**Product**
A six-axis collaborative robot arm with its mounting plate, a 3D camera and a vacuum gripper. System integrators build it into carton-handling cells where people work alongside.

**Why**
Cartons arrive in mixed positions. Integrators want one ready arm that bolts to their cabinet and needs no fence.

**Volume and cost**
- 2,000 a year
- Factory cost at most €6,000, without control box

**Performance**
- Payload 7 kg, tool included, centred on the tool face
- Reach at least 700 mm, shoulder axis to last axis
- Each joint: at least 150° each way and 130°/s
- Everyday work: 1.5 kg cartons, 155 × 160 × 226 mm, loaded half the time, 2 m/s²
- Keeps hold when a carton's top leaks in places

**Safety and service**
- Stops at a contact force of 150 N
- Holds its pose when power is cut
- Service staff can move a joint without power

**Limits**
- At most 32 kg complete, so that two people can lift it
- Footprint within 220 × 220 mm; plug and cable may overhang
- Indoors, cardboard dust and splashes: IP54

**Must fit**
- Cabinet top: four M8 threads on a 170 mm square
- Tool face: ISO 9409-1-50-4-M6
- Control box: 48 V, 200 W, CAN bus, one cable
- Vacuum: 0.6 bar below the room's pressure, 6 mm hose
- Camera: 190 × 45 × 104 mm, 1 kg, two M4 threads 36 mm apart

**Maker**
In-house machining, sheet metal, printing, electronics and assembly. Regular suppliers of castings, forgings, extrusions, springs, gears, plastic and rubber mouldings, heat treatment and coatings.

The designer's answer:

## What the payload asks of six joints

The shoulder's main load case is the arm stretched out level with the tool down. I set the links at 368 and 316 mm and the wrist step at 102.5 mm, which gives 786.5 mm of reach. The payload then loads J2 with 7 × 9.81 × 0.7865 = 54 N m. I estimate another 56 N m from the arm itself, so J2 must hold 110 N m. The wrist sees about a tenth of that.

## Choosing the layout

| Choice | Taken | Alternative, and why it loses |
|---|---|---|
| Joint sizes | Two, three of each | One large size: three wrist joints some 3 kg heavier add about 3 × 3 × 9.81 × 0.7 = 62 N m at J2. One small size peaks at 34 N m, against 110 needed |
| Links | Tubes between joint housings | One-piece cast links: each needs its own die for only 2,000 pieces, and a new die for every new length |
| Gearing | Hollow strain wave reducer | Planetary stages: more backlash, and several stages for 121:1 |
| Arm wiring | Through the joints | Outside: a free loop at every joint, where people reach |
| Forearm | Steps back 121.5 mm beside the upper arm | In line with it: the arm can't fold |

The step leaves 121.5 − 57.5 − 36 = 28 mm between the forearm tube and the upper arm's collars.

Repeating two modules serves the cost aim, since each housing, cap and plate is then made 6,000 times a year.

## Torque, axis by axis

The large reducer is rated 87 N m as a cycle's cubic mean, with 140 N m the most it may average and 207 N m at starts. The small one has 10, 14 and 34 N m.

| Axis | Needs, N m | Working |
|---|---|---|
| J1 | about 22 | Acceleration only: 110 × 2 / 9.81 |
| J2 | 110, at worst about 113 | As above. Tool slanting outward: the payload's lever grows to 823 mm |
| J3 | under 56 | (7 + 6.5) kg × 9.81 × 0.4185 m, as if all sat at the tool |
| J4 | 8.9, at worst about 12 | Tool down: payload 7 × 9.81 × 0.1025 = 7.0, plus the wrist. Tool slanting outward: the payload's lever grows to √(102.5² + 94²) = 139 mm |
| J5 | 6.9 | Payload 7 × 9.81 × 0.094 = 6.5, plus the tool end |
| J6 | under 5 | Gripper, camera and carton to one side, tool level |

The large motor gives 0.165 N m/A. At 15 A, 121:1 and about 70 % efficiency that is 210 N m; the 9 A it bears without end give 126 N m. The small motor gives about 34 N m at 5.5 A, 101:1 and 65 %. At 130 and 180°/s they turn at about 2,620 and 3,030 rpm.

The reducers include crossed roller bearings, which take the tilting load. At a coupling, 207 N m of tilt pulls the most loaded of eight M4 screws on a 100 mm circle with 4 × 207 / (8 × 0.1) = 1,035 N. Twisting by 207 N m asks 207 / (8 × 0.05 × 0.15) = 3,450 N of preload at a friction of 0.15. The proof load in class 12.9 is 8,500 N.

## Packing a joint round a wire tube

The reducer is 110 mm across. A 111 mm bay and a 4 mm wall make the large barrel 119 mm; the small one is 78 mm. Behind the reducer come front plate, frameless motor, rear plate, brake, drive board and two encoder rings, read from the board's two faces. A ground steel tube runs through them all and keeps the wires off the rotor. Its passage is 16 mm wide in the large joints.

The wave generator sits rigidly on the motor shaft, so it must run true with the gear. The plates' registers are drawn with 0.006 mm of play and paired with their bores by gauge to 0.015 at most, which leaves it 0.02 mm off the axis at worst.

The brake is a thin three-armed star, clamped between friction discs on the rotor. A spring drops a pin into its path when power goes. The star pack takes only 8.4 mm of length. It holds 115 N × 2 faces × 0.35 × 20.4 mm × 121 = 198 N m, above J2's worst 113, and slips beyond that, which spares the reducer. A knob on the pin releases it by hand under the cap.

## Links that stay stiff and parallel

The upper tube is 86 mm across with a 4 mm wall. At 110 N m along its whole 226 mm it would bend by 110,000 × 226 / (69,000 × 868,000) = 0.4 mrad, or about 0.2 mm at the wrist. Stress is only 110,000 × 43 / 868,000 = 5.4 N/mm², against a fatigue strength of some 95; stiffness sets the size. The tubes are bonded, and a 3 mm dowel at each end keeps J2, J3 and J4 parallel.

## Holding a leaky carton

The foam has 21 cells of 15 × 16 mm. All sealed, they hold about 21 × 237 mm² × 0.06 N/mm² = 298 N. A single open chamber would lose everything at one leak, so each cell has its own 0.6 mm restrictor. I estimate 230 N with three cells open. The carton needs 1.5 × (9.81 + 2) = 18 N.

## How the pieces are made

| Pieces | Material | Process, and what it asks |
|---|---|---|
| Housings, elbow bend | A356 | Gravity die cast, then machined: 1 to 1.5 mm of stock in bores, 3 mm on ends. Pressure-die tools cost far more, and gas pores would weaken the threaded walls |
| Base, collars, tubes, forearm flange, tool end, joint plates | 6061 | Turned, then milled: round shapes, cuts from few sides |
| Output flanges | 7075 | Turned, milled |
| Mounting plate, socket block, gripper plate, vacuum body | 6061 | Milled |
| Shafts, wire tubes, brake hubs | C45 | Turned; the seal tracks of shafts and tubes hardened and ground |
| Brake stars, pressure rings | Spring steel, C45 | Stamped: flat, 1 mm |
| Cable and tie brackets, suction plate | 5052 | Stamped; brackets bent, plate drilled |
| Brake brackets | 6063 | Sawn from a profile |
| Posts; release knobs | Stainless 303; 6061 | Turned |
| Caps | PC-ABS | Moulded: 1.5° draft, 2.6 mm wall |
| Bands, seam and wrist rings | NBR | Moulded |
| Sliding rings | PTFE | Cut as split strips |
| Gaskets, gripper pad | Foam | Die cut |
| Drive and tool boards | FR4 | Placed, reflowed |

Reducers, motors, bearings, seals, encoder rings, solenoids, connectors, camera and screws are bought.

## Wires inside, hose outside

The supply draws 200 / 48 = 4.2 A on average. The supply wires bear the 8 A of the control box's fuse: AWG16 to the elbow, AWG18 beyond. Seven sets lead from the base socket, board by board, to the tool. Six of them pass through a joint, each with a slack loop under the cap, tied at mid-travel. The camera's supply and data cables and the vacuum hose run in a conduit strapped to the links.

## Building upward, opening from behind

Each joint is built and run in on the bench. The arm then grows from the base. Most couplings slip over their screw heads through keyholes, twist 10 or 12° and are tightened from the side with a spanner; the collars take socket screws from the tube's side. A split PTFE ring and a rubber band close each moving seam. The wire sets are threaded and connected as the arm grows; once all are in, the caps go on, and then the gripper and camera. For service, three or four screws open a joint's electronics.

## Verdict on each target

| Target | Verdict |
|---|---|
| 7 kg on the tool face | Held by estimate: at worst about 113 N m at J2, under the motor's endless 126 and the reducer's 140, and about 12 at J4, under its 14. Missed as endless duty in those poses, where the ratings are 87 and 10; if the buyer wants it there, the reducers must grow |
| 700 mm reach | Met: 786.5 mm |
| 150° each way, 130°/s | Met by each joint alone: 175°, 130°/s or more. Not all of it can be used on the cabinet: about 12° below level, the upper arm would strike the cabinet's top, which leaves J2 some 100° each way, and folded right back, the forearm would meet the shoulder. The controller prevents both. Whether J2 needs more, which would take a pedestal, is to be asked of the buyer |
| 1.5 kg cartons, everyday | Met by estimate with the tool down: the full-life limit is then 1.9 kg. The margin is thin: at full reach J2 averages about 85 N m with 1.5 kg, against 87. So the mean must be worked out from the weighed arm and the real cycle before release |
| Leaky cartons | To be tested |
| Stop at 150 N | To be tested; sensed from motor current |
| Pose held without power | Met for the static load, 198 N m against 113 at J2 and 41 against 12 at J4, but a joint may first sink by up to 1° until an arm of the star meets the pin. Stop timing to be tested |
| Joint moved without power | The knob frees the brake once the cap is off and the arm is propped. The push needed to turn the joint through its reducer is to be tested |
| 32 kg | Met by estimate: 27.6 kg |
| 220 mm footprint | Met: 200 mm square |
| IP54 | To be tested |
| 48 V, 200 W, CAN, one cable | Interfaces met; mean power to be tested |
| Cabinet, tool face, camera, vacuum | Met: four M8 holes 170 mm apart, four M6 threads on a 50 mm circle, two M4 screws 36 mm apart, a 6 mm hose fitting |
| €6,000 | Not costed, which must be done before release. Shared modules, castings and plain turned links serve it |

Limits and open points:

- The gripper carries its carton 102 mm aside and 314 mm out. A 5 kg carton loads J5 with about 24 N m, so it is outside the permitted loads although it weighs less than the payload.
- In an emergency stop at 150°/s the large star would reach an estimated 1,300 MPa, close to where it takes a set, and a broken star would let the arm fall. The large joints are therefore held to 130°/s, which lowers the stress with the speed to about 1,300 × 130 / 150 = 1,130 MPa; repeated stops with 7 kg swinging down, which gains speed until the pin catches, must still prove it. The speed gained is to be worked out first: if it nears 150°/s, the star's arms must be reshaped.
- The stop circuit has no safety rating yet, so work without a fence is missed for now. For that, it and the force sensing must reach performance level d, category 3 of ISO 13849-1. To be worked out are how often each channel may fail, how its faults are found, and whether the force sensing takes a second channel.
- Travel has no hard stops, so the controller's limits on joint angles and on poses within them, which alone keep the links off each other and the cabinet, must reach the same level. A hand between the links is guarded by the force sensing alone. ISO/TS 15066 allows a clamped hand 140 N, so the stop must act below 150 N there, or the gaps must widen.
- The bus runs untwisted for 141 to 196 mm through each wrist joint; its errors beside running motors are to be measured. The outside cables bend or twist hard near the ends of travel, and need longer loops if they don't last in trials.
- The supply wires end on terminals on the boards, with no plug between modules, so changing a joint is slow.

To the buyer: the model that follows doesn't have the safety ratings yet. Release waits for them and for the tests of the 150 N stop, the stop timing and the star's repeated stops; until then, nobody may work within the arm's reach. Release also waits for the costing and for J2's mean load.

design.py (build123d, millimetres) builds the pieces and their assembly, and ends with product, the parts list, where each made piece names the folder of its shop programs. Its other words: bodies: what moves as one, the first standing still; joins: how the copies of a body hold; joints: a tree, each at 0 in the pose drawn; stops: copies that meet at the end of a range; couples: gears, screws, belts and cables; springs: their two ends; order: each copy with the way it comes from, and how far; show: about six seconds of the product at work; stands: false if it is held, hung or bolted down; mounted: what a wall, door or bench holds; carries: the load of its use; yearly: how many are made in a year; spec: the ratings, loads, sizes and flows of such a product; drives: what moves each axis; tools: tool points with their payload; harnesses: wires and cables with their ends, holds and runs, cut to length. Part 1 of 3:

FILE: design.py
"""Six-axis collaborative arm on its mounting plate, with a 3D camera and a vacuum gripper."""

import math
from functools import cache

from build123d import *


# ---------------------------------------------------------------- axes and pose
SHOULDER_HEIGHT = 122  # mounting face to J2
SHOULDER_OFFSET = 140.5  # J1 to the upper arm
UPPER_ARM = 368
ELBOW_OFFSET = 121.5  # upper arm to forearm
FOREARM = 316
WRIST_OFFSET = 102.5  # forearm to J5, and J4 to J6
TOOL_OFFSET = 94  # J5 to the tool face
TRAVEL = 175  # each joint, each way from the arm standing straight up; within it, the controller keeps the links from each other and from the table
POSE = (13, -11.5, -43.5, 35, -90, -13)
PAYLOAD_KG = 7  # tool included, with its centre of mass on the tool face; further out the load diagram holds
# Load diagram, in N m. The reducers bear 87 and 10 as a cycle's cubic mean for their full life, 140 and 14 at most, 207 and 34 at each start and stop,
# and 395 and 70 in an emergency stop. The means are of a cycle at 2 m/s2 that is loaded half the time. A thermistor guards each winding.
#                                 J2 at full reach   J4, tool down     J5, tool level
#   7 kg on the tool face         110                8.9               6.9
#   this gripper, 1.9 kg carton   91, mean 87        10.1, mean 9.4    11.5, mean 9.6    the most for full life
#   this gripper, 5 kg carton     118, mean 105      16.3, mean 14.7   23.9, mean 19.8   outside the diagram: it hangs 102 aside and 314 out

# ---------------------------------------------------------------- screws and fits
# All screws and pillars go in with medium thread locker, except the caps' screws.
PITCH = {3: 0.5, 4: 0.7, 5: 0.8, 6: 1, 8: 1.25}
CLEAR = {3: 3.4, 4: 4.5, 5: 5.5, 6: 6.6, 8: 9}
HEAD = {3: 5.5, 4: 7, 5: 8.5, 6: 10, 8: 13}  # ISO 4762 head; for M3 and M4 also the ISO 4017 hexagon
KEY = {3: 2.5, 4: 3, 5: 4, 6: 5, 8: 6}
LEAD_IN = 0.4  # chamfer on bores, spigots and shaft ends
PLAY = 0.03  # off the radius of a spigot
# The registers that centre rotor and wire tube on the reducer are fine-turned, and paired with their bores by gauge to 0.015 of play at most.
# The rigid wave generator then lies 0.008 off the gear's axis as drawn and 0.02 at worst; it is turned slowly while the reducer's screws are tightened.
REGISTER = 0.003  # off their radius
BEARING_PRESS, SLIP = 0.015, 0.01  # interference of a pressed bearing ring, and play of a ground sliding seat
BOND = 0.05  # glue line
STOCK, END_STOCK = 1.5, 3  # in the bores of a casting, and on its ends, which take the draft

# ---------------------------------------------------------------- joint modules (large, small)
# A module's origin is where its axis meets that of its side port; +z points to the cap, +x to the port.
MODULE = dict(
    name=("Large", "Small"),
    r=(59.5, 39),  # barrel
    end=(-64.5, -49),  # its output end
    port_r=(57.5, 37),
    port=(67, 45.5),  # face of the side port
    reach=(SHOULDER_OFFSET, WRIST_OFFSET),  # to the axis of the next module
    blend=(5, 4),  # between barrel and port
    relief=(0.8, 0.8),  # arched recess on each flank
    arch=(((-0.88, 0), (-0.66, 0.33), (-0.2, 0.5), (0.4, 0.3), (0.88, 0)), ((-1.15, 0), (-1, 0.15), (-0.58, 0.3), (0, 0.52), (0.42, 0.6), (0.78, 0.4), (0.88, 0))),  # its outline, in barrel radii
    arch_foot=(4, -4),  # from the output end: the large one leaves a bead, the small one runs out and round the back
    skirt=(45, 30),  # sloping edge of the cap, on the axis
    rim=(46.5, 31),  # sloping rim under it
    top=(81, 58),  # face of the cap
    cap_edge=(7, 3.5),
    bay=(55.5, 35.5),  # inside radius
    sleeve=(47, 28.5),  # outside radius of the motor sleeve
    rib_angles=((30, 90, 150, 210, 270, 330), (45, 135, 225, 315)),  # sleeve to wall
    rib=(9, 7),
    m=(4, 3),  # thread of coupling, reducer and plate screws
    couple_r=(50, 31.5),
    couple_angles=(tuple(90 * k + s for k in range(4) for s in (15, 75)), tuple(22.5 + 45 * k for k in range(8))),
    couple_screw=(12, 10),
    twist=(10, 12),  # of the keyhole coupling
    spigot=(45, 27.5),
    locating_screw=(12, 10),
    locating_seat=(55.5, 35.5),  # radius under its head
    flange_r=(56.5, 36.5),  # also the land on the housing
    flange_rim=(4.5, 3),
    flange_web=(5.5, 4),
    gear_size=(25, 14),  # hat-type strain wave reducer
    ratio=(121, 101),
    gear_r=(55, 35),
    gear_bolt_r=(51, 32),
    gear_bolts=(12, 8),
    gear_screw=(35, 25),
    spline_r=(42.5, 25),
    spline_w=(10, 6),
    spline_bolt_r=(38.5, 22),
    spline_screw=(25, 16),
    teeth_r=(31.75, 17.8),
    race_r=(44, 26.5),  # crossed roller bearing
    race_w=(18, 13),
    race_step=(3, 2),  # its inner ring stands out so far
    brim=(3, 2.5),  # flexspline's brim
    brim_r=(45, 28),  # its centring bore
    front_t=(5, 3.5),  # front plate
    rear_t=(7, 5),  # rear plate
    rear_bolt_r=(50.5, 31),
    rear_screw=(16, 12),
    stator_r=(42.5, 25),
    stack=(23, 14),
    coil=(5.5, 4),  # end windings
    slots=(18, 12),
    poles=(20, 14),
    gap_r=(31.5, 17.5),  # stator bore
    rotor_r=(25.5, 13),  # rotor bore
    shaft_r=(15, 8.5),  # bearing bore
    nose_r=(13, 7.5),  # seat of the wave generator
    nose_shoulder=(0.8, 0.5),
    tail_r=(13, 8),  # seat of the brake hub, and outside of the inner seal
    press=(0.04, 0.03),  # interference of both seats
    shaft_bore=(11, 6.5),
    bearing_r=(21, 13),  # also the seal's
    bearing_w=(7, 5),  # also the seal's
    tube_r=(10, 6),  # wire tube
    tube_bore=(8, 4.25),
    mouth=(8, 5),  # its bore at the output flange, where the small one takes a bush
    tube_flange=((19, 3), (13.5, 2)),  # radius and thickness
    tube_bolt_r=(15.5, 10.5),
    tube_screw=(8, 6),  # M3 with button heads, which leave the wires no edge
    tail_bearing_r=(13.5, 9),  # 6704 and 6701, between brake hub and wire tube
    inner_seal_w=(4, 3),
    gear_seals=((34, 47, 10.5), (19.2, 29.2, 6.5)),  # radii of the O-rings on the reducer's two faces, inside its screws, and round the wire tube
    hub_r=(17.5, 11),  # brake hub under the star
    hub_flange=(23, 14),  # also the friction discs and pressure rings
    clip=((16.5, 1.5), (10.5, 1.2)),  # DIN 471: groove radius and thickness
    bearing_spring=((4, 0.8, 0.65), (3, 0.5, 0.55)),  # wave washer: waves, thickness, squeeze; 215 and 70 N hold the rotor against the wave generator's thrust
    brake_spring=((3, 0.6, 0.75), (3, 0.35, 0.7)),  # 115 and 46 N
    knob=(28, 21),  # length of the release knob, which stands above the cable bracket
    star_arm=(12.5, 6.5),  # the arms that strike the brake pin taper from this width at the hub
    star_root=(10, 5),  # their blend into the star's ring
    pin_r=(34, 21.5),  # brake pin from the axis
    brake_angle=(112, 98),  # the motor leads leave at minus this
    ring_r=(19, 14.5),  # encoder rings of 32 pole pairs
    pole=(1.5, 1.28),  # their pole width
    board_bore=(10.2, 7),
    board_angles=((75, 195, 285, 345), (20, 150, 282)),  # the board's own standoffs
    post_r=(49, 30.5),  # standoffs and cap screws
    post_angles=((45, 135, 225, 315), (60, 180, 300)),
    posts=((40, 15), (35, 8)),  # under the cable bracket and the cap; they pass the board without touching it
    way_w=(12, 9),  # notch for the wires from the port
    brake_way=(96, 124),  # angle of the board's notch for the brake leads
    sockets=(dict(J1=(32, -16, 90), J2=(-32, -16, 90), J3=(37, 16, 0), J4=(-32, 16, 0), J5=(13.5, -30, 0), J6=(4, 37, 0), J7=(-6, -48, 90)),
             dict(J1=(20, -11, 90), J2=(-22, -9, 295), J3=(21, 12, 0), J4=(-22, 8, 0), J5=(3, -21.5, 90), J6=(-11, 17, 0), J7=(10, -18, 90))),  # x, y, heading
    grommet=((7.5, 10, 12.5), (4, 6, 8)),  # radius of its bore, its hole and its flanges
    sliding_t=(1.2, 0.8),  # sliding ring
    band_t=(1.8, 1.7),  # seam band
    band_stretch=(1.15, 0.75),  # it is moulded 2 % under size
    bundle_r=(2, 2),  # a wire set
    tie_r=((20, 28), (15.5,)),  # ties on the cable bracket's arm, at the end of the slack loops
    lead_in=(20, 15),  # where the wires come down in front of a terminal
    tails=(dict(port=(75, 55), tube=(48, 28), leads=(42, 41, 22, 50)), dict(port=(55, 45), tube=(55, 26), leads=(37, 34, 28, 42))),  # free lengths: power and bus; winding, phases, thermistor and brake
    amps=((9, 15), (3, 5.5)),  # in a phase: the most without end, and the drive's limit, which gives the peak torque
    rated=(87, 10),  # N m, the reducer's for its full life at 2000 rpm
    peak=(207, 34),
    speed=(130, 180),  # degrees a second; at 150 an emergency stop would bring the large brake star close to a set
)
SKIRT_SLOPE = 13
RIM_SLOPE, SKIRT_PLAY = 10.5, 0.15  # the rim slopes less, so that the cap laps two thirds of the barrel and clears the port
SEAM_LAP, SEAM_PLAY, RING_ARC = 1.8, 0.2, 358.5  # the sliding ring laps a land on the housing; its gap closes as the joint warms
TRACK_UNDER, SEAL_LEAD = 0.05, 20  # a seal's track lies below the bearing seat behind it; angle of its lead-in
GEAR_CORD, GEAR_GROOVE = 1, (1.5, 0.8)  # O-rings on the reducer, squeezed 20 %: groove width and depth
SPIGOT_LENGTH = 6
LOCATING_DEPTH, LOCATING_FACE = 3.8, 5.5  # locating screw behind the port's face; its spot face starts so far above the seat
SEAT_RING = 11  # wall that carries the reducer
STATOR_STOP = 1.2  # shoulder behind the stator
PILOT = 2  # centring steps
DIAPHRAGM_ROOM = 1.2  # of the flexspline's brim, which the front plate's register leaves free
WAVE_TRAVEL = 0.3  # what a fitted wave washer has left until it is flat
LINING_T, PRESSURE_T, HUB_FLAT = 0.5, 1, 0.8  # friction discs on the star; pressure rings, keyed by two flats on the hub
STAR_T, STAR_ARMS, STAR_TIP = 1, 3, 3  # thickness, number of arms, and their width at the tip
STAR_RIM, STAR_LAP = 1, 1  # its ring stands so far beyond the friction discs, and its arms beyond the pin's axis
ENCODER_T, ENCODER_GAP, ENCODER_HUB = 2.5, 1.4, 5  # the gap includes the reading chip
ENCODER_LIP, TUBE_STEP, TUBE_FLAT = 1, 0.5, (0.3, 4.5)  # each ring stops on the end of its seat; depth and length of the set screw's flat
TAIL_BEARING_W = 4
TUBE_BOLT_ANGLES, TUBE_SEAL_W, TUBE_ROOT = (45, 135, 225, 315), 1.4, 0.2  # the wire tube's screws, the recess for its O-ring, and the blend at its flange
KEY_WAY = -70  # for a quarter turn from here, a key passes over the housing's rim to the set screw
GROMMET_LIP = 2
WIRE_BUSH_T, WIRE_BUSH_R, WIRE_BUSH_LENGTH = 1, 7.5, 5.5  # in the narrow wire tubes of the wrist
BOARD_T, BOARD_POST, BRACKET_T, BRACKET_ARM = 1.6, 20, 1.5, 8
TAB_W, TAB_H, TAB_HEAD = 5, 7, 2.5  # on the cable bracket
SLACK_LOOP = ((-0.5, 0.1, 0.7), (-0.8, -0.4, 0.8), (-0.3, -0.7, 0.7), (0.3, -0.35, 0.5))  # under the cap, in shares of the tie's radius and of the headroom
LEAD_WAY, POST_WAY = 7, 8  # notches for the motor leads and for the standoffs of the cap
STANDOFF_STUD = 6
GASKET_T, GASKET_GAP = 3, 2  # closed-cell foam
CAP_WALL, CAP_DRAFT, CAP_BEAD, CAP_BEAD_H, CAP_RECESS = 2.6, 1.5, 1.4, 2.2, 4
CAP_SCREW, CAP_WASHER_T = 8, 0.5
CAP_RIB_PITCH, CAP_GROOVE, CAP_GROOVE_DEPTH, CAP_FIELD = 6, 3, 1, (17, 41)  # large cap
CAP_FACET_Y, CAP_FACET = 22, 15  # small cap

# brake solenoid and its bracket, the same in all joints; heights from the rear plate, x from the pin
BRAKE_FOOT = (2.7, 11.5)
BRAKE_NOSE, BRAKE_UNDER, BRAKE_TOP, BRAKE_W = -6, 4.5, 7.5, 19
BRAKE_SCREWS = ((8, -6), (8, 6))
SOLENOID_R, SOLENOID_H, SOLENOID_THREAD, SOLENOID_PITCH = 6, 11.8, 8, 0.75
PIN_D, PIN_STROKE, ARMATURE_R, ARMATURE = 4, 2.8, 3, (5.8, 10)
PIN_LENGTH, KNOB_THREAD, KNOB_R, KNOB_GRIP, KNOB_STALK = 25.5, 5, 4, 7, 2.5

# ---------------------------------------------------------------- base
PLATE, PLATE_T, PLATE_HOLES = 200, 15, 170
BASE_R, BASE_FLANGE, BASE_NECK = 86, 20, 60.5  # the neck stands proud of the seam band
BASE_MARK = (270, 84.5, 3)  # index notch in the flange's rim: angle, radius of the bottom, width
BASE_MARK_H = 12
BASE_BOLT_R, BASE_BOLT_ANGLES, BASE_BOLT_SEAT, BASE_BOLT_POCKET = 75, (45, 135, 225, 315), 12, 20
BASE_DOWEL_ANGLES, DOWEL, DOWEL_DEPTH = (0, 180), 6, 6
BASE_ROOM, BASE_FLOOR, BASE_POST = 40, 12, (8, 28)
CLIP_R, CLIP_T, CLIP_W, CLIP_POST = 1.9, 1, 8, 12
BLOCK_W, BLOCK_H, BLOCK_FACE, BLOCK_SCREWS = 40, 26, 83, ((70, -14), (70, 14))  # socket block on the +y side
SOCKET_Z, SOCKET_THREAD, SOCKET_PITCH, SOCKET_DEPTH, BASE_WAY = 33, 20, 1.5, 8, 16
PLUG_BODY, PLUG_LENGTH, PLUG_NUT = 42, 62, (25, 5, 13)  # the nut's hexagon: across flats, start, length

# ---------------------------------------------------------------- links
COLLAR_H, COLLAR_SKIRT, COLLAR_NECK, COLLAR_SEAT, COLLAR_POCKET = 30, 7, 45, 9, 7.5
COLLAR_FLARE = ((50, 23, 22), (COLLAR_NECK, COLLAR_H, -14))  # two arcs: radius and height at the end, radius of the arc
COLLAR_FLOOR, COLLAR_BORE = 4, 38
# Each bond of a link is clocked by a dowel in a notch of the tube, which sets J2, J3 and J4 parallel within 0.1 degree.
LINK_PIN, LINK_NOTCH = 3, 3.03
COLLAR_PIN, COLLAR_PIN_R, COLLAR_PIN_SEAT, UPPER_NOTCH = 8, 41, 4.5, 5.5  # along the tube
FORE_PIN, FORE_PIN_AT, FORE_KEYWAY = 6, 3.5, (34.5, 6)  # across it; radius and length of the keyway
UPPER_R, UPPER_BORE = 43, 39
FORE_R = 36
FORE_BORE, FORE_WAY = 32.5, 31.5  # bored seats, and the tube as drawn between them
FORE_PLUG, FORE_PLUG_BORE, FORE_NECK = 25, 28, 27  # bonded spigots in the forearm tube
FORE_RIM, SPANNER_GAP, SEAM_W, SEAM_R, SEAM_STRETCH = 5, 4.5, 3, 35, 0.1
BEND_NOSE = 78  # J3 to the forearm's first seam
BEND_CENTRE_X = 68
BEND_ROWS = ((0, 10.5, 115), (15, 10.5, 111), (30, 10.5, 102), (45, 11, 91), (60, 11.5, 81.5), (75, 12, 75), (90, 12, 2 * FORE_R))  # angle, throat radius, diameter
BEND_WALL, BEND_RING = 4.5, 13
LABEL_H, LABEL_AT, LABEL_ANGLE, LABEL_T = 70, 165, 62, 0.15

# ---------------------------------------------------------------- tool end: ISO 9409-1-50-4-M6
TOOL_R, TOOL_NECK, TOOL_REGISTER, TOOL_STEP, TOOL_RECESS = 37.5, 8, 31.5, 6, 15.75
TOOL_BOLT_R, TOOL_BOLT_ANGLES, TOOL_DOWEL_ANGLE, TOOL_THREAD = 25, (45, 135, 225, 315), 180, 8  # the dowel lies on the socket's side, between two of the board's lugs
TOOL_ROOM, TOOL_LEDGE, TOOL_WELL, TOOL_FLOOR = 26, 14, 18, 9  # 2 mm stay free round the terminal's pins
TOOL_BOARD_R, TOOL_BOARD_BOLT_R, TOOL_BOARD_ANGLES = 25, 21, (0, 120, 240)
TOOL_LUG_W, TOOL_LUG_ROOT, TOOL_AIR = 6, 3.2, 1  # the board lies on three lugs, where it has no copper, and has air under it elsewhere
TOOL_POST, TOOL_TAB, TOOL_TAB_H = 8, 19, 6  # standoff of the tie bracket, its reach towards the axis, and its tab
TOOL_SOCKETS = dict(J1=(0, -13.5, 90), J2=(0, 10, 90), J3=(-10, 0, 0))
TOOL_SOCKET_Z, TOOL_SOCKET_THREAD, TOOL_SOCKET_PITCH, TOOL_SOCKET_OUT, TOOL_PLUG = 20, 8, 1, 11, 26

# ---------------------------------------------------------------- gripper, from the tool face
GRIP_PLATE_T, GRIP_PLATE_W, GRIP_PLATE_NOSE, GRIP_PLATE_CORNER, GRIP_PILOT = 10, 66, 142, 8, 3
GRIP_DOWEL_ANGLE = 270  # toward the plate's nose
GRIP_Y = -102  # middle of the posts, the vacuum body and the carton
POST_R, POST_LENGTH, POST_THREAD, POST_SPACING = 4, 157, 12, (36, 40)
VACUUM_SIZE, VACUUM_ROOF = (150, 62, 26), 8
VACUUM_ROOM, VACUUM_CORNER = (126, 52), 8
CORD, GROOVE_AT, GROOVE_W, GROOVE_DEPTH = 2, 2.5, 2.5, 1.6  # O-ring round the chamber, squeezed 20 %
SEALING_RING_T = 1
SUCTION_T, FOAM_T = 3, 5
SUCTION_GRID, FOAM_CELL = (18, 19, 7, 3), (15, 16, 2)  # 298 N at 0.6 bar of vacuum
RESTRICTOR, RESTRICTOR_LAND, SUCTION_HOLE = 0.6, 1, 3  # one to each cell: with three cells open 230 N are left, with seven 125 N
SPARE_PORTS = ((-45, 0), (45, 0))  # for a gauge and a blow-off line, closed by screws
SUCTION_SCREWS = (141, 36)
G18, G18_PITCH, FITTING_H = 9.73, 0.907, 16  # G1/8
CAMERA_SIZE, CAMERA_AT = (190, 45, 104), (19, -152.5)
CAMERA_SCREWS = ((-18, -136), (18, -136))
CAMERA_PLUGS = ((-54, -158), (-18, -158), (92, -158))  # data, power, trigger
CAMERA_COVER, CAMERA_SEAM = 14, 0.8  # depth of the front cover, and the seam behind it
CAMERA_ARCHES = (5, 7)  # in the cover's upper and lower edge
CAMERA_COVER_SCREWS = (-14, -88)  # in each flank
DATA_PLUG_H, POWER_PLUG_H = 28, 38
DATA_GRIP = (4, 7, 11)  # on each side of the data plug
DSUB_SHELL, DSUB_HOOD, DSUB_SCREWS, DSUB_H = (16.9, 8.3, 6), (32, 15, 13), 25, 32  # D-sub 9, IEC 60807-3
THUMB_R, THUMB_H = 2.6, 28
CARTON = (155, 160, 226)
CONDUIT_BORE, CONDUIT_R = 13, 9


class Module:
    """One column of MODULE, and the heights that follow from it, from the output to the cap."""

    def __init__(j, column):
        vars(j).update({key: pair[column] for key, pair in MODULE.items()})
        j.mate = j.port - j.reach  # coupling face of the output flange
        j.tube_foot = j.mate - j.tube_flange[1]
        j.spline = j.mate + j.flange_web
        j.race = j.spline + j.spline_w + j.race_step
        j.front = j.race + j.race_w + j.brim
        j.gear_pilot = j.front - j.brim + DIAPHRAGM_ROOM
        j.seat = j.front + j.front_t
        j.floor = j.seat + SEAT_RING
        j.front_bearing = j.seat + PILOT - j.bearing_w
        j.seal = j.front_bearing - 1.5 - j.bearing_w
        j.stator = j.seat + PILOT + 1 + j.coil
        j.stator_end = j.stator + j.stack
        j.deck = j.stator_end + j.coil + 1 + PILOT
        j.rear = j.deck + j.rear_t
        j.rear_bearing = j.rear - 2 - j.bearing_spring[1] - WAVE_TRAVEL - j.bearing_w
        j.star = j.rear + 3
        j.pressure = j.star + STAR_T + LINING_T
        j.groove = j.pressure + 2 * PRESSURE_T + j.brake_spring[1] + WAVE_TRAVEL
        j.board = j.rear + BOARD_POST
        j.motor_ring = j.board - ENCODER_GAP - ENCODER_T
        j.hub_top = j.motor_ring + ENCODER_LIP
        j.tail_bearing = j.hub_top - 0.3 - TAIL_BEARING_W
        j.tail = j.tail_bearing - 0.5 - j.inner_seal_w
        j.output_ring = j.board + BOARD_T + ENCODER_GAP
        j.tube_end = j.output_ring + ENCODER_T + ENCODER_HUB - ENCODER_LIP
        j.tube_seat = j.tube_r - TUBE_STEP
        j.bracket = j.rear + j.posts[0]
        j.boss = j.bracket + BRACKET_T + j.posts[1]
        j.seam = j.end + SEAM_LAP - SEAM_PLAY
        j.plate_r = j.bay - 1
        j.way_r = (j.sleeve + j.bay) / 2  # the wires pass between sleeve and wall
        j.tab = j.way_r - j.bundle_r - 0.5
        j.washer_t = {3: 0.5, 4: 0.8}[j.m]
        j.gear_angles = tuple((k + 0.5) * 360 / j.gear_bolts for k in range(j.gear_bolts))


LARGE, SMALL = Module(0), Module(1)
BASE_H = SHOULDER_HEIGHT + LARGE.mate
BEND_FACE = ELBOW_OFFSET + LARGE.mate
TOOL_H = TOOL_OFFSET + SMALL.mate
UPPER_LENGTH = UPPER_ARM - 2 * (LARGE.port + COLLAR_FLOOR)
FORE_LENGTH = FOREARM - SMALL.port - FORE_RIM - BEND_NOSE - SEAM_W - SPANNER_GAP
BEND_PLUG = SEAM_W + FORE_PLUG - 1  # the tube stops on the shoulder here, and on the tip at the wrist
PORT_THREAD, PORT_DEPTH, REAR_THREAD, BOARD_THREAD, BLOCK_THREAD = 8.5, SPIGOT_LENGTH + 0.5, 10.5, 5.5, 10.5
UP = (Align.CENTER, Align.CENTER, Align.MIN)
DOWN = (Align.CENTER, Align.CENTER, Align.MAX)


# ================================================================ sketches and features that recur
def polar(r, *angles):
    return [(r * math.cos(math.radians(a)), r * math.sin(math.radians(a))) for a in angles]


def grid(dx, dy, nx=2, ny=2, y=0):
    return [(dx * (i - (nx - 1) / 2), y + dy * (k - (ny - 1) / 2)) for i in range(nx) for k in range(ny)]


def level(z):
    return Plane.XY.offset(z)


def underside(z):
    """A face that looks down; x stays, y turns round."""
    return Plane((0, 0, z), x_dir=(1, 0, 0), z_dir=(0, 0, -1))


def broken(corners):
    """A half section of (r, z) corners, anticlockwise; a third number chamfers that corner."""
    points = []
    for before, corner, after in zip(corners[-1:] + corners, corners, corners[1:] + corners[:1]):
        if len(corner) == 2:
            points.append(corner)
            continue
        for other in (before, after):
            f = corner[2] / math.dist(corner[:2], other[:2])
            points.append((corner[0] + f * (other[0] - corner[0]), corner[1] + f * (other[1] - corner[1])))
    return points


def half_section(corners):
    with BuildSketch(Plane.XZ) as section:
        Polygon(*broken(corners), align=None)
    return section.sketch


def ring(inner, outer, low, high, edge=0):
    return [(r, z, edge) if edge and r else (r, z) for r, z in ((inner, low), (outer, low), (outer, high), (inner, high))]


def turned(corners):
    with BuildPart() as piece:
        revolve(half_section(corners), Axis.Z)
    return piece.part


def drill(plane, points, d, depth):
    with Locations(*[plane.location * Pos(*p) for p in points]):
        Cylinder(d / 2, depth, align=DOWN, mode=Mode.SUBTRACT)


def tap(plane, points, m, depth):
    """Blind threads; the core hole goes three pitches deeper."""
    drill(plane, points, m, depth)
    drill(plane, points, m - PITCH[m], depth + 3 * PITCH[m])


def dowel_seats(plane, points, d=DOWEL, depth=DOWEL_DEPTH):
    """Blind, so that a dowel can't work through; the drill goes deeper than the reamer"""
    drill(plane, points, d, depth)
    drill(plane, points, d - 0.2, depth + 1)


def gear_groove(plane, r):
    width, depth = GEAR_GROOVE
    add(plane.location * turned(ring(r - width / 2, r + width / 2, -depth, 0)), mode=Mode.SUBTRACT)


def seal_lead(rise):
    return round(rise / math.tan(math.radians(SEAL_LEAD)), 1)


def port_plane(j):
    """The coupling face of the side port; x points to the locating screw."""
    return Plane((j.port, 0, 0), x_dir=(0, 0, 1), z_dir=(1, 0, 0))


def rim_plane(j, above=0):
    return level(j.rim + above).rotated((0, -RIM_SLOPE, 0))


def skirt_plane(j):
    return level(j.skirt).rotated((0, -SKIRT_SLOPE, 0))


def rim_outline(r):
    """A circle about the axis, as the sloping rim cuts it."""
    with BuildSketch() as outline:
        Ellipse(r / math.cos(math.radians(RIM_SLOPE)), r)
    return outline.sketch


def rim_band(j, r, above):
    """A drafted drum that hangs from a plane above the rim."""
    depth = 12
    with BuildPart() as band:
        loft([rim_plane(j, above - drop) * rim_outline(r + drop * math.tan(math.radians(CAP_DRAFT))) for drop in (depth, 0)], ruled=True)
    return band.part


def locating_place(j):
    return Pos(j.locating_seat, 0, -LOCATING_DEPTH) * Rot(0, 90, 0)


def port_holes(j, plane):
    """The female half of a coupling: eight threads, and the locating screw's thread with its spot face."""
    tap(plane, polar(j.couple_r, *j.couple_angles), j.m, PORT_THREAD)
    side = Plane(plane.location * locating_place(j))
    drill(side.offset(LOCATING_FACE), [(0, 0)], 6, LOCATING_FACE)
    drill(side, [(0, 0)], 3, j.locating_seat - j.spigot + 1)


def keyholes(j):
    """Round openings that pass the screw heads, and slots that the twist carries under them."""
    with BuildSketch() as holes:
        for angle in j.couple_angles:
            with BuildLine(mode=Mode.PRIVATE):
                way = CenterArc((0, 0), j.couple_r, angle, j.twist)
            SlotArc(way, CLEAR[j.m])
        with Locations(*polar(j.couple_r, *[a + j.twist for a in j.couple_angles])):
            Circle(j.m + 0.35)
    return holes.sketch


def locating_notch(j, face):
    with Locations((j.spigot - 2, 0, face - LOCATING_DEPTH + 1.8)):
        Box(12, 3.1, SPIGOT_LENGTH, align=DOWN, mode=Mode.SUBTRACT)


def edge_notches(*notches):
    """Round-ended notches (angle, radius of the bottom, width) in the rim of a disc."""
    with BuildSketch() as cuts:
        for angle, bottom, width in notches:
            with Locations(Rot(0, 0, angle) * Pos(bottom + 30, 0)):
                SlotOverall(60, width)
    return cuts.sketch


# ================================================================ joint module: made pieces
@cache
def housing_skin(j):
    """The outside of the T housing as cast, with stock on its three ends."""
    with BuildPart() as relief:
        with BuildSketch(Plane.XZ):
            with BuildLine():
                arch = Spline([(x * j.r, j.end + j.arch_foot + z * j.r) for x, z in j.arch])
                Line(arch @ 1, arch @ 0)
            make_face()
        extrude(amount=j.r + 1, both=True)
        Cylinder(j.r - j.relief, 4 * j.r, mode=Mode.SUBTRACT)
    with BuildPart() as skin:
        Cylinder(j.r, 3 * j.r, rotation=(0, 0, 180))
        with BuildSketch(Plane.YZ.rotated((-90, 0, 0))):
            Circle(j.port_r)
        extrude(amount=j.port + END_STOCK)
        fillet(skin.edges().filter_by(GeomType.BSPLINE), j.blend)
        split(bisect_by=rim_plane(j, END_STOCK), keep=Keep.BOTTOM)
        split(bisect_by=level(j.end - END_STOCK), keep=Keep.TOP)
        add(relief.part, mode=Mode.SUBTRACT)
    return skin.part


@cache
def housing_core(j):
    """The rooms of the housing as cast: reducer bay, motor sleeve, pockets between the ribs, rear bay, port and its window"""
    with BuildPart() as port:
        with BuildSketch(Plane.YZ):
            Circle(j.spigot - STOCK)
        extrude(amount=j.port + 15)
        Cylinder(j.r - 0.5, 4 * j.r, rotation=(0, 0, 180), mode=Mode.SUBTRACT)
        with BuildSketch(Plane.YZ):
            with Locations((0, j.floor + 2.5)):
                RectangleRounded(0.7 * j.spigot, 0.7 * j.spigot - j.floor, 6, align=(Align.CENTER, Align.MIN))
        extrude(amount=j.port)
        Cylinder(j.way_r, 4 * j.r, rotation=(0, 0, 180), mode=Mode.SUBTRACT)
    with BuildPart() as pockets:
        with BuildSketch(level(j.floor)) as outline:
            Circle(j.bay - 0.7)
            Circle(j.sleeve, mode=Mode.SUBTRACT)
            with Locations(*[Rot(0, 0, a) * Pos(j.way_r, 0) for a in j.rib_angles]):
                Rectangle(20, j.rib, mode=Mode.SUBTRACT)
            fillet([v for v in outline.vertices() if abs(v.Y) > 1], 3)
        extrude(amount=j.deck + 2 * STOCK - j.floor)
        fillet(pockets.edges().group_by(Axis.Z)[0], 2)
    with BuildPart() as core:
        bore, stop = j.stator_r - STOCK, j.stator_r - STATOR_STOP - STOCK
        revolve(half_section([(0, j.end - 15), (j.bay - 1, j.end - 15), (j.bay - 1, j.seat - STOCK, 2), (bore, j.seat - STOCK), (bore, j.stator_end - 3), (stop, j.stator_end - 1),
                              (stop, j.deck + STOCK), (j.bay, j.deck + STOCK), (j.bay, j.top), (0, j.top)]), Axis.Z)
        add([pockets.part, port.part])
    return core.part


@cache
def make_housing(j):
    with BuildPart() as housing:
        add(housing_skin(j))
        add(housing_core(j), mode=Mode.SUBTRACT)
        split(bisect_by=rim_plane(j), keep=Keep.BOTTOM)
        split(bisect_by=level(j.end), keep=Keep.TOP)
        split(bisect_by=port_plane(j), keep=Keep.BOTTOM)
        stop = j.stator_r - STATOR_STOP
        revolve(half_section([(0, j.end), (j.bay, j.end), (j.bay, j.seat), (j.stator_r, j.seat, LEAD_IN), (j.stator_r, j.stator_end), (stop, j.stator_end),
                              (stop, j.deck, LEAD_IN), (j.bay - 0.5, j.deck), (j.bay - 0.5, j.deck + 3), (0, j.deck + 3)]), Axis.Z, mode=Mode.SUBTRACT)  # seats
        revolve(half_section(ring(j.flange_r, j.r + 1, j.end, j.end + SEAM_LAP)), Axis.Z, mode=Mode.SUBTRACT)  # land for the sliding ring
        add(port_plane(j).location * port_bore(j), mode=Mode.SUBTRACT)
        port_holes(j, port_plane(j))
        drill(underside(j.seat), polar(j.gear_bolt_r, *j.gear_angles), j.m, SEAT_RING)
        tap(level(j.deck), polar(j.rear_bolt_r, *j.rib_angles), j.m, REAR_THREAD)
    return housing.part


def port_bore(j):
    return turned([(0, -PORT_DEPTH), (j.spigot, -PORT_DEPTH), (j.spigot, -LEAD_IN), (j.spigot + LEAD_IN, 0), (0, 0)])


@cache
def cap_dome(j, wall):
    """The cap's drafted outside; with a wall, the room in it. It runs on below the sloping rim."""
    low = j.rim - 20
    r = j.r - wall + 0.3
    with BuildPart() as dome:
        with Locations((0, 0, low)):
            Cone(r, r - (j.top - wall - low) * math.tan(math.radians(CAP_DRAFT)), j.top - wall - low, align=UP)
        if j is SMALL:
            for side in (1, -1):
                split(bisect_by=Plane((0, side * CAP_FACET_Y, j.top - wall)).rotated((-side * CAP_FACET, 0, 0)), keep=Keep.BOTTOM)
        fillet([e for e in dome.edges() if e.geom_type != GeomType.LINE and e.center().Z > j.rim], max(j.cap_edge - wall, 1.3))
    return dome.part


@cache
def cap_outside(j):
    with BuildPart() as bead:
        add(rim_band(j, j.r + CAP_BEAD, GASKET_GAP + CAP_BEAD_H))
        fillet(bead.faces().filter_by(GeomType.PLANE).sort_by(Axis.Z)[-1].edges(), 1)
    with BuildPart() as cap:
        add(cap_dome(j, 0))
        add(bead.part)
        if j is LARGE:  # grooves between the ribs, round a plain oval field
            face, grooves = j.r - j.cap_edge + 2, []
            for k in range(-8, 9):
                x = k * CAP_RIB_PITCH
                outer = math.sqrt(face**2 - x**2)
                inner = CAP_FIELD[1] * math.sqrt(max(1 - (x / CAP_FIELD[0]) ** 2, 0))
                grooves += [(x, side * (outer + inner) / 2, outer - inner) for side in (1, -1)] if inner else [(x, 0, 2 * outer)]
            with BuildSketch(level(j.top)):
                for x, y, length in grooves:
                    with Locations((x, y)):
                        SlotOverall(length, CAP_GROOVE, rotation=90)
            extrude(amount=-CAP_GROOVE_DEPTH, taper=10, mode=Mode.SUBTRACT)
        with BuildSketch(level(j.top)):  # screw recesses: round on the large cap, open to the edge on the small one
            with Locations(*[Rot(0, 0, a) * Pos(j.post_r - CAP_RECESS, 0) for a in j.post_angles]):
                if j is LARGE:
                    Circle(CAP_RECESS, align=(Align.MIN, Align.CENTER))
                else:
                    SlotOverall(5 * CAP_RECESS, 2 * CAP_RECESS, align=(Align.MIN, Align.CENTER))
        extrude(amount=j.boss + CAP_WALL - j.top, taper=2, mode=Mode.SUBTRACT)
        drill(level(j.boss + CAP_WALL), polar(j.post_r, *j.post_angles), CLEAR[3], CAP_WALL)
    return cap.part


@cache
def cap_room(j):
    with BuildPart() as room:
        add(cap_dome(j, CAP_WALL))
        with BuildSketch(level(j.top)):  # screw bosses, run into the wall
            with Locations(*[Rot(0, 0, a) * Pos(j.post_r + 8, 0) for a in j.post_angles]):
                SlotCenterToCenter(16, 2 * CAP_RECESS + 4)
        extrude(amount=j.boss - j.top, taper=2, mode=Mode.SUBTRACT)
        add(rim_band(j, j.r + SKIRT_PLAY, GASKET_GAP))  # rebate for the gasket and the barrel
    return room.part


@cache
def make_cap(j):
    with BuildPart() as cap:
        add(cap_outside(j))
        add(cap_room(j), mode=Mode.SUBTRACT)
        split(bisect_by=skirt_plane(j), keep=Keep.TOP)
    return cap.part


@cache
def make_cap_gasket(j):  # self-adhesive
    with BuildPart() as gasket:
        with BuildSketch():
            add(rim_outline(j.r))
            add(rim_outline(j.bay + 0.3), mode=Mode.SUBTRACT)
        extrude(amount=GASKET_T)
    return gasket.part


def output_flange_section(j):
    hollow, tip, rim = j.spline_bolt_r + HEAD[j.m] / 2 + 0.45, j.mate - SPIGOT_LENGTH, j.mate + j.flange_rim
    lip, seat, pilot = j.spigot - 0.3, j.tube_r, j.spline_r + REGISTER
    recess, floor = j.tube_r + TUBE_SEAL_W, j.mate + GEAR_GROOVE[1]
    return [(recess, j.mate), (hollow, j.mate), (hollow, tip), (j.spigot - PLAY, tip, LEAD_IN), (j.spigot - PLAY, j.mate), (j.flange_r, j.mate), (j.flange_r, rim, 0.3),
            (lip, rim), (lip, j.spline + PILOT), (pilot, j.spline + PILOT, LEAD_IN), (pilot, j.spline), (seat, j.spline, 0.3), (seat, floor, 0.2), (recess, floor)]


@cache
def make_output_flange(j):
    with BuildPart() as flange:
        revolve(half_section(output_flange_section(j)), Axis.Z)
        extrude(level(j.mate) * keyholes(j), j.flange_rim, mode=Mode.SUBTRACT)
        drill(level(j.spline), polar(j.spline_bolt_r, *j.gear_angles), CLEAR[j.m], j.flange_web)
        drill(level(j.spline), polar(j.tube_bolt_r, *TUBE_BOLT_ANGLES), 3, j.flange_web)  # the thread locker seals them
        locating_notch(j, j.mate)
        gear_groove(level(j.spline), j.gear_seals[0])
    return flange.part


def wire_tube_section(j):
    foot, rim, track, seat = j.tube_foot, j.tube_flange[0], j.tube_r - SLIP / 2, j.tube_seat - SLIP / 2
    bush = [(j.tube_bore, foot + WIRE_BUSH_LENGTH), (j.mouth, foot + WIRE_BUSH_LENGTH - 0.8)] if j is SMALL else []
    return [(j.mouth, foot, 0.3 if bush else 1), (rim, foot, 0.3), (rim, j.mate), (track, j.mate, TUBE_ROOT),
            (track, j.hub_top), (seat, j.hub_top + seal_lead(TUBE_STEP)), (seat, j.tube_end, 0.2), (j.tube_bore, j.tube_end, 0.3), *bush]


@cache
def make_wire_tube(j):  # centred in the output flange's bore, and held square by its own flange, which is ground with the journal
    with BuildPart() as tube:
        revolve(half_section(wire_tube_section(j)), Axis.Z)
        drill(level(j.mate), polar(j.tube_bolt_r, *TUBE_BOLT_ANGLES), CLEAR[3], j.tube_flange[1])
        with Locations((-j.tube_seat, 0, j.tube_end)):
            Box(2 * TUBE_FLAT[0], j.tube_r, TUBE_FLAT[1], align=DOWN, mode=Mode.SUBTRACT)
    return tube.part


def motor_shaft_section(j):
    nose, tail, journal, track = j.nose_r + j.press / 2, j.tail_r + j.press / 2, j.shaft_r + BEARING_PRESS / 2, j.shaft_r - TRACK_UNDER
    lead, shoulder, rotor = j.nose_r + j.nose_shoulder, j.shaft_r + 1.2, j.rotor_r - BOND / 2
    tip, teeth, collar, front, rear = j.spline + 1, j.spline + j.spline_w, j.stator - 2, j.front_bearing + j.bearing_w, j.rear_bearing + j.bearing_w - 0.3
    return [(j.shaft_bore, tip), (nose, tip, LEAD_IN), (nose, teeth), (lead, teeth), (track, teeth + seal_lead(track - lead)), (track, j.front_bearing - 0.5), (journal, j.front_bearing),
            (journal, front), (shoulder, front), (shoulder, collar - 1.5), (j.rotor_r + 1.5, collar - 1.5), (j.rotor_r + 1.5, collar), (rotor, collar), (rotor, j.stator_end + 2, LEAD_IN),
            (shoulder, j.stator_end + 2), (shoulder, j.rear_bearing), (journal, j.rear_bearing), (journal, rear, 0.3), (tail, rear), (tail, j.tail, LEAD_IN), (j.shaft_bore, j.tail)]


@cache
def make_motor_shaft(j):
    return turned(motor_shaft_section(j))


def front_plate_section(j):
    boss, lip, pilot, back = j.bearing_r + 3, j.bearing_r - 1.5, j.gear_pilot, j.seat + PILOT
    return [(j.bearing_r, j.seal, LEAD_IN), (boss, j.seal, LEAD_IN), (boss, pilot), (j.brim_r - REGISTER, pilot, 0.3), (j.brim_r - REGISTER, j.front), (j.gear_r, j.front), (j.gear_r, j.seat, LEAD_IN),
            (j.stator_r - REGISTER, j.seat), (j.stator_r - REGISTER, back, LEAD_IN), (j.bearing_r, back, LEAD_IN), (j.bearing_r, j.front_bearing), (lip, j.front_bearing),
            (lip, j.seal + j.bearing_w), (j.bearing_r, j.seal + j.bearing_w)]


@cache
def make_front_plate(j):
    with BuildPart() as plate:
        revolve(half_section(front_plate_section(j)), Axis.Z)
        drill(level(j.seat), polar(j.gear_bolt_r, *j.gear_angles), CLEAR[j.m], j.front_t)
        gear_groove(underside(j.front), j.gear_seals[1])
    return plate.part


def rear_plate_section(j):
    spigot, boss, lip, low = j.stator_r - STATOR_STOP - REGISTER, j.bearing_r + 3, j.bearing_r - 2.2, min(j.rear_bearing, j.deck - PILOT - 1)
    return [(j.bearing_r, low, LEAD_IN), (boss, low), (boss, j.deck - PILOT), (spigot, j.deck - PILOT, LEAD_IN), (spigot, j.deck), (j.plate_r, j.deck), (j.plate_r, j.rear, LEAD_IN),
            (lip, j.rear, LEAD_IN), (lip, j.rear - 2), (j.bearing_r, j.rear - 2)]


def rear_plate_notches(j):
    return (0, j.sleeve + 0.5, j.way_w), (-j.brake_angle, j.gap_r + 1, LEAD_WAY)


def brake_place(j):
    return Rot(0, 0, j.brake_angle) * Pos(j.pin_r, 0, j.rear)


def rear_plate_threads(j):
    return polar(j.post_r, *j.post_angles, *j.board_angles) + [tuple((brake_place(j) * Pos(*p)).position)[:2] for p in BRAKE_SCREWS]


@cache
def make_rear_plate(j):
    with BuildPart() as plate:
        revolve(half_section(rear_plate_section(j)), Axis.Z)
        extrude(level(j.rear) * edge_notches(*rear_plate_notches(j)), -j.rear_t - PILOT, mode=Mode.SUBTRACT)
        drill(level(j.rear), polar(j.rear_bolt_r, *j.rib_angles), CLEAR[j.m], j.rear_t)
        drill(level(j.rear), rear_plate_threads(j), 3, j.rear_t + PILOT)
    return plate.part


def brake_hub_section(j):
    nose, (groove, clip), face, seat = j.rear_bearing + j.bearing_w, j.clip, j.star - LINING_T, j.tail_bearing_r - SLIP / 2
    return [(j.tail_r, nose, 0.3), (j.shaft_r + 1.2, nose), (j.shaft_r + 1.2, j.rear + 0.5), (j.hub_flange, j.rear + 0.5), (j.hub_flange, face), (j.hub_r, face),
            (j.hub_r, j.groove - 0.1), (groove, j.groove - 0.1), (groove, j.groove + clip), (j.hub_r, j.groove + clip), (j.hub_r, j.hub_top, 0.3),
            (seat, j.hub_top, 0.3), (seat, j.tail_bearing), (j.tail_r, j.tail_bearing)]


@cache
def make_brake_hub(j):
    with BuildPart() as hub:
        revolve(half_section(brake_hub_section(j)), Axis.Z)
        with Locations(*[(x, y, j.star + STAR_T) for x, y in polar(j.hub_r, 0, 180)]):
            Box(2 * HUB_FLAT, j.hub_r, BOARD_POST, align=UP, mode=Mode.SUBTRACT)
    return hub.part


@cache
def make_pressure_ring(j):  # one on each side of the brake's wave washer
    with BuildSketch() as bore:
        Circle(j.hub_r + 0.1)
        Rectangle(2 * (j.hub_r - HUB_FLAT + 0.05), 3 * j.hub_r, mode=Mode.INTERSECT)
    with BuildPart() as washer:
        Cylinder(j.hub_flange, PRESSURE_T, align=UP)
        extrude(bore.sketch, PRESSURE_T, mode=Mode.SUBTRACT)
    return washer.part


def release_knob_section(j):
    return [(0, 0), (KNOB_STALK, 0, 0.3), (KNOB_STALK, j.knob - KNOB_GRIP), (KNOB_R, j.knob - KNOB_GRIP, 0.3), (KNOB_R, j.knob, 1), (0, j.knob)]


@cache
def make_release_knob(j):
    with BuildPart() as knob:
        revolve(half_section(release_knob_section(j)), Axis.Z)
        tap(underside(0), [(0, 0)], 3, KNOB_THREAD)
    return knob.part


@cache
def make_brake_star(j):  # thin and light, with arms that spring when they strike the pin
    tip = j.pin_r + STAR_LAP
    with BuildPart() as star:
        with BuildSketch() as outline:
            Circle(j.hub_flange + STAR_RIM)
            with PolarLocations(0, STAR_ARMS, 180 / STAR_ARMS):
                Polygon((j.hub_r, -j.star_arm / 2), (tip, -STAR_TIP / 2), (tip, STAR_TIP / 2), (j.hub_r, j.star_arm / 2), align=None)
            fillet([v for v in outline.vertices() if math.hypot(v.X, v.Y) < j.pin_r and abs(v.Y) > 0.1], j.star_root)
            fillet([v for v in outline.vertices() if math.hypot(v.X, v.Y) > j.pin_r], 1)
            Circle(j.hub_r + 0.15, mode=Mode.SUBTRACT)
        extrude(amount=STAR_T)
    return star.part


def brake_bracket_profile():
    return [(BRAKE_FOOT[0], 0), (BRAKE_FOOT[1], 0), (BRAKE_FOOT[1], BRAKE_TOP), (BRAKE_NOSE, BRAKE_TOP), (BRAKE_NOSE, BRAKE_UNDER), (BRAKE_FOOT[0], BRAKE_UNDER)]


@cache
def make_brake_bracket():
    with BuildPart() as bracket:
        extrude(half_section(brake_bracket_profile()), BRAKE_W / 2, both=True)
        drill(level(BRAKE_TOP), [(0, 0)], SOLENOID_THREAD, BRAKE_TOP)
        drill(level(BRAKE_TOP), BRAKE_SCREWS, CLEAR[3], BRAKE_TOP)
    return bracket.part


def board_notches(j):
    return (0, j.sleeve - 1, j.way_w), (-j.brake_angle, j.plate_r - 6, LEAD_WAY + 1), (j.brake_way, j.plate_r - 5, LEAD_WAY - 1), *[(a, j.post_r - POST_WAY / 2, POST_WAY) for a in j.post_angles]


@cache
def make_drive_board(j):
    with BuildPart() as board:
        with BuildSketch():
            Circle(j.plate_r)
            Circle(j.board_bore, mode=Mode.SUBTRACT)
            add(edge_notches(*board_notches(j)), mode=Mode.SUBTRACT)
        extrude(amount=BOARD_T)
        drill(level(BOARD_T), polar(j.post_r, *j.board_angles), 3.2, BOARD_T)
        drill(level(BOARD_T), polar(j.pin_r, j.brake_angle), 5, BOARD_T)  # the brake pin's stem
    return board.part


def cable_bracket_blank(j):
    """The flat part of the bracket, up to the bend of its tab."""
    with BuildSketch() as blank:
        Circle(j.grommet[1] + 4)
        with Locations(*[Rot(0, 0, a) * Pos(j.post_r / 2, 0) for a in j.post_angles]):
            SlotCenterToCenter(j.post_r, BRACKET_ARM)
        Rectangle(j.tab - 2 * BRACKET_T, TAB_W, align=(Align.MIN, Align.CENTER))
        Circle(j.grommet[1], mode=Mode.SUBTRACT)
        with Locations(*polar(j.post_r, *j.post_angles)):
            Circle(1.6, mode=Mode.SUBTRACT)
    return blank.sketch


def with_tab(blank, reach, height=TAB_H):
    """A bracket with a tab bent down at its +x end; the tab's head keeps a cable tie on."""
    t = BRACKET_T
    with BuildPart() as bracket:
        extrude(blank, t)
        revolve(bracket.faces().sort_by(Axis.X)[-1], Axis((reach - 2 * t, 0, -t), (0, 1, 0)), 90)
        extrude(bracket.faces().sort_by(Axis.Z)[0], height)
        with Locations((reach - t / 2, 0, -t - height)):
            Box(t, BRACKET_ARM, TAB_HEAD, align=UP)
    return bracket.part


@cache
def make_cable_bracket(j):  # the wires from the tube are tied to an arm, those from the port to the tab
    return with_tab(cable_bracket_blank(j), j.tab)


def sliding_ring_section(j):
    return ring(j.flange_r, j.flange_r + j.sliding_t, j.mate, j.seam)

@cache
def make_sliding_ring(j):  # split, to be sprung over the tightened screws; the band presses it on flange and housing
    with BuildPart() as strip:
        revolve(half_section(sliding_ring_section(j)), Axis.Z, RING_ARC)
    return strip.part


@cache
def make_seam_band(j):  # drawn as moulded; stretched on, it is flush with the barrel
    inner = j.flange_r + j.sliding_t - j.band_stretch
    return turned([(inner, j.mate), (inner + j.band_t, j.mate, 0.3), (inner + j.band_t, j.seam, 0.3), (inner, j.seam)])


# ================================================================ base, links and tool end
@cache
def make_mounting_plate():
    with BuildPart() as plate:
        with BuildSketch():
            RectangleRounded(PLATE, PLATE, 3)
        extrude(amount=PLATE_T)
        top = level(PLATE_T)
        drill(top, polar(BASE_BOLT_R, *BASE_BOLT_ANGLES), 8, PLATE_T)
        dowel_seats(top, polar(BASE_BOLT_R, *BASE_DOWEL_ANGLES))
        drill(top, grid(PLATE_HOLES, PLATE_HOLES), CLEAR[8], PLATE_T)
        drill(top, grid(PLATE_HOLES, PLATE_HOLES), 15, 8.5)
    return plate.part


def base_section():
    j = LARGE
    return [(0, 0), (BASE_R, 0, 0.5), (BASE_R, BASE_FLANGE, 1), (BASE_NECK, BASE_FLANGE), (BASE_NECK, BASE_H, 0.3), (j.spigot, BASE_H, LEAD_IN), (j.spigot, BASE_H - PORT_DEPTH),
            (BASE_ROOM, BASE_H - PORT_DEPTH), (BASE_ROOM, BASE_FLOOR), (0, BASE_FLOOR)]


def base_pockets():
    return [(a, BASE_BOLT_R - BASE_BOLT_POCKET / 2, BASE_BOLT_POCKET) for a in BASE_BOLT_ANGLES]


@cache
def make_base():
    with BuildPart() as base:
        revolve(half_section(base_section()), Axis.Z)
        port_holes(LARGE, level(BASE_H).rotated((0, 0, 180)))
        extrude(level(BASE_BOLT_SEAT) * edge_notches(*base_pockets()), BASE_FLANGE - BASE_BOLT_SEAT, mode=Mode.SUBTRACT)
        extrude(edge_notches(BASE_MARK), BASE_MARK_H, mode=Mode.SUBTRACT)
        drill(level(BASE_FLANGE), polar(BASE_BOLT_R, *BASE_BOLT_ANGLES), CLEAR[8], BASE_FLANGE)
        drill(level(BASE_FLANGE), polar(BASE_BOLT_R, *BASE_DOWEL_ANGLES), DOWEL + 0.03, BASE_FLANGE)
        tap(level(BASE_FLOOR), [BASE_POST], 3, STANDOFF_STUD + 1)  # post for the cable clip
        tap(level(BASE_FLANGE).rotated((0, 0, 90)), BLOCK_SCREWS, 4, BLOCK_THREAD)
        drill(Plane((0, BASE_NECK, SOCKET_Z), z_dir=(0, 1, 0)), [(0, 0)], BASE_WAY, BASE_NECK - BASE_ROOM + 2)
    return base.part


def socket_block_outline():
    with BuildSketch() as outline:
        RectangleRounded(BLOCK_FACE, BLOCK_W, 3, align=(Align.MIN, Align.CENTER))
        Circle(BASE_NECK + BOND, mode=Mode.SUBTRACT)
    return outline.sketch


@cache
def make_socket_block():
    with BuildPart() as block:
        extrude(socket_block_outline(), BLOCK_H)
        face = Plane((BLOCK_FACE, 0, SOCKET_Z - BASE_FLANGE), z_dir=(1, 0, 0))
        drill(face, [(0, 0)], SOCKET_THREAD - SOCKET_PITCH, BLOCK_FACE)
        drill(face, [(0, 0)], SOCKET_THREAD, SOCKET_DEPTH + 3)
        drill(level(BLOCK_H), BLOCK_SCREWS, CLEAR[4], BLOCK_H)
        drill(level(BLOCK_H), BLOCK_SCREWS, 8, 4.5)
    return block.part


def collar_section():
    """The two edges that end at the points of COLLAR_FLARE are arcs."""
    j = LARGE
    return [(COLLAR_BORE, -SPIGOT_LENGTH, LEAD_IN), (j.spigot - PLAY, -SPIGOT_LENGTH, LEAD_IN), (j.spigot - PLAY, 0), (j.port_r, 0, 0.3), (j.port_r, COLLAR_SKIRT),
            *[p[:2] for p in COLLAR_FLARE], (UPPER_R + BOND, COLLAR_H, LEAD_IN), (UPPER_R + BOND, COLLAR_FLOOR), (COLLAR_BORE, COLLAR_FLOOR)]


@cache
def make_collar():
    j, points, arcs = LARGE, broken(collar_section()), {p[:2]: p[2] for p in COLLAR_FLARE}
    with BuildPart() as collar:
        with BuildSketch(Plane.XZ):
            with BuildLine():
                for a, b in zip(points, points[1:] + points[:1]):
                    RadiusArc(a, b, -arcs[b]) if b in arcs else Line(a, b)
            make_face()
        revolve(axis=Axis.Z)
        drill(level(COLLAR_H), polar(j.couple_r, *j.couple_angles), COLLAR_POCKET, COLLAR_H - COLLAR_SEAT)
        drill(level(COLLAR_H), polar(j.couple_r, *j.couple_angles), CLEAR[j.m], COLLAR_H)
        locating_notch(j, 0)
        dowel_seats(level(COLLAR_FLOOR), [(-COLLAR_PIN_R, 0)], LINK_PIN, COLLAR_PIN_SEAT)
    return collar.part


def upper_tube_section():
    return ring(UPPER_BORE, UPPER_R, 0, UPPER_LENGTH, 0.5)


@cache
def make_upper_tube():
    with BuildPart() as tube:
        revolve(half_section(upper_tube_section()), Axis.Z)
        with BuildSketch(Plane.YZ):  # notches for the collars' dowels
            with Locations((0, 0), (0, UPPER_LENGTH)):
                SlotOverall(2 * UPPER_NOTCH, LINK_NOTCH, rotation=90)
        extrude(amount=-UPPER_R - 1, mode=Mode.SUBTRACT)
    return tube.part


def bend_sections(wall):
    """Round sections through the reducing bend, from the J3 coupling to the forearm."""
    centre = Plane((BEND_CENTRE_X, 0, BEND_FACE))
    rows = [(centre.rotated((0, -angle, 0)).location * Pos(-throat - d / 2, 0), d / 2) for angle, throat, d in BEND_ROWS]
    return [Face(Wire.make_circle(r - wall, Plane(place))) for place, r in rows]


@cache
def bend_skin():
    """The outside of the elbow bend as cast."""
    with BuildPart() as skin:
        loft(bend_sections(0))
        extrude(skin.faces().sort_by(Axis.X)[-1], BEND_NOSE - BEND_CENTRE_X)
        with Locations((0, 0, BEND_FACE)):
            Cylinder(LARGE.port_r - 0.5, END_STOCK, align=UP)
        with Locations(Plane.YZ.offset(BEND_NOSE)):
            Cylinder(FORE_R - 0.3, SEAM_W + STOCK, align=UP)
            Cylinder(FORE_BORE + STOCK, BEND_PLUG + END_STOCK, align=UP)
    return skin.part


@cache
def bend_core():
    with BuildPart() as core:
        loft(bend_sections(BEND_WALL))
        split(bisect_by=level(BEND_FACE - BEND_RING), keep=Keep.BOTTOM)
        with Locations((0, 0, BEND_FACE - BEND_RING - 1)):
            Cylinder(LARGE.spigot - STOCK, 30, align=UP)
        with Locations(Plane.YZ.offset(BEND_CENTRE_X - 5)):
            Cylinder(FORE_PLUG_BORE, 60, align=UP)
    return core.part


def bend_pin_plane():
    return Plane((BEND_NOSE + SEAM_W + FORE_PIN_AT, 0, FORE_BORE))


def wrist_pin_plane():
    return Plane((-FORE_BORE, 0, FORE_RIM + SPANNER_GAP + FORE_PIN_AT), z_dir=(-1, 0, 0))


@cache
def make_elbow_bend():
    plug, tip = FORE_BORE - BOND, BEND_PLUG
    with BuildPart() as bend:
        add(bend_skin())
        add(bend_core(), mode=Mode.SUBTRACT)
        drill(level(BEND_FACE + END_STOCK), [(0, 0)], 2 * LARGE.port_r - 0.5, END_STOCK)
        add(Pos(0, 0, BEND_FACE) * port_bore(LARGE), mode=Mode.SUBTRACT)
        port_holes(LARGE, level(BEND_FACE))
        nose = [(SEAM_R, 0), (FORE_R - 0.1, 0), (FORE_R - 0.1, tip + 2 * END_STOCK), (0, tip + 2 * END_STOCK), (0, tip), (plug, tip, LEAD_IN), (plug, SEAM_W), (SEAM_R, SEAM_W)]
        add(Plane.YZ.offset(BEND_NOSE).location * turned(nose), mode=Mode.SUBTRACT)  # spigot for the tube
        drill(bend_pin_plane(), [(0, 0)], LINK_PIN, FORE_PIN)
    return bend.part


def forearm_tube_section():
    return [(FORE_BORE, 0, 0.3), (FORE_R, 0, 0.3), (FORE_R, FORE_LENGTH, 0.3), (FORE_BORE, FORE_LENGTH, 0.3),
            (FORE_BORE, FORE_LENGTH - FORE_PLUG), (FORE_WAY, FORE_LENGTH - FORE_PLUG), (FORE_WAY, FORE_PLUG), (FORE_BORE, FORE_PLUG)]


def forearm_keyway():
    with BuildSketch() as keyway:
        with Locations((0, FORE_KEYWAY[0])):
            RectangleRounded(LINK_NOTCH, 6, 1.01, align=(Align.CENTER, Align.MAX))
    return keyway.sketch


@cache
def make_forearm_tube():
    with BuildPart() as tube:
        revolve(half_section(forearm_tube_section()), Axis.Z)
        for z in (0, FORE_LENGTH):
            extrude(level(z) * forearm_keyway(), FORE_KEYWAY[1], both=True, mode=Mode.SUBTRACT)
    return tube.part


def forearm_flange_section():
    j, seam, plug = SMALL, FORE_RIM + SPANNER_GAP, FORE_BORE - BOND
    bore = j.spigot - 4.5
    return [(bore, -SPIGOT_LENGTH, LEAD_IN), (j.spigot - PLAY, -SPIGOT_LENGTH, LEAD_IN), (j.spigot - PLAY, 0), (FORE_R, 0), (FORE_R, FORE_RIM), (FORE_NECK, FORE_RIM), (FORE_NECK, seam),
            (plug, seam), (plug, seam + FORE_PLUG, LEAD_IN), (FORE_PLUG_BORE, seam + FORE_PLUG, LEAD_IN), (FORE_PLUG_BORE, seam + 10), (bore, seam + 5)]


@cache
def make_forearm_flange():
    with BuildPart() as flange:
        revolve(half_section(forearm_flange_section()), Axis.Z)
        extrude(keyholes(SMALL), FORE_RIM, mode=Mode.SUBTRACT)
        locating_notch(SMALL, 0)
        dowel_seats(wrist_pin_plane(), [(0, 0)], LINK_PIN, FORE_BORE - FORE_PLUG_BORE)
    return flange.part


@cache
def make_seam_ring():
    return turned(ring(SEAM_R - SEAM_STRETCH, FORE_R + 0.1, 0, SEAM_W))


@cache
def make_wrist_ring():  # closes the spanner's gap
    with BuildPart() as cover:
        revolve(half_section(ring(SEAM_R - SEAM_STRETCH, FORE_R + 0.1, 0, SPANNER_GAP)), Axis.Z)
        with PolarLocations((FORE_NECK + SEAM_R) / 2, len(SMALL.couple_angles)):  # feet between the screws
            Box(SEAM_R - FORE_NECK + 2 * SEAM_STRETCH, 2.5, SPANNER_GAP, align=UP)
    return cover.part
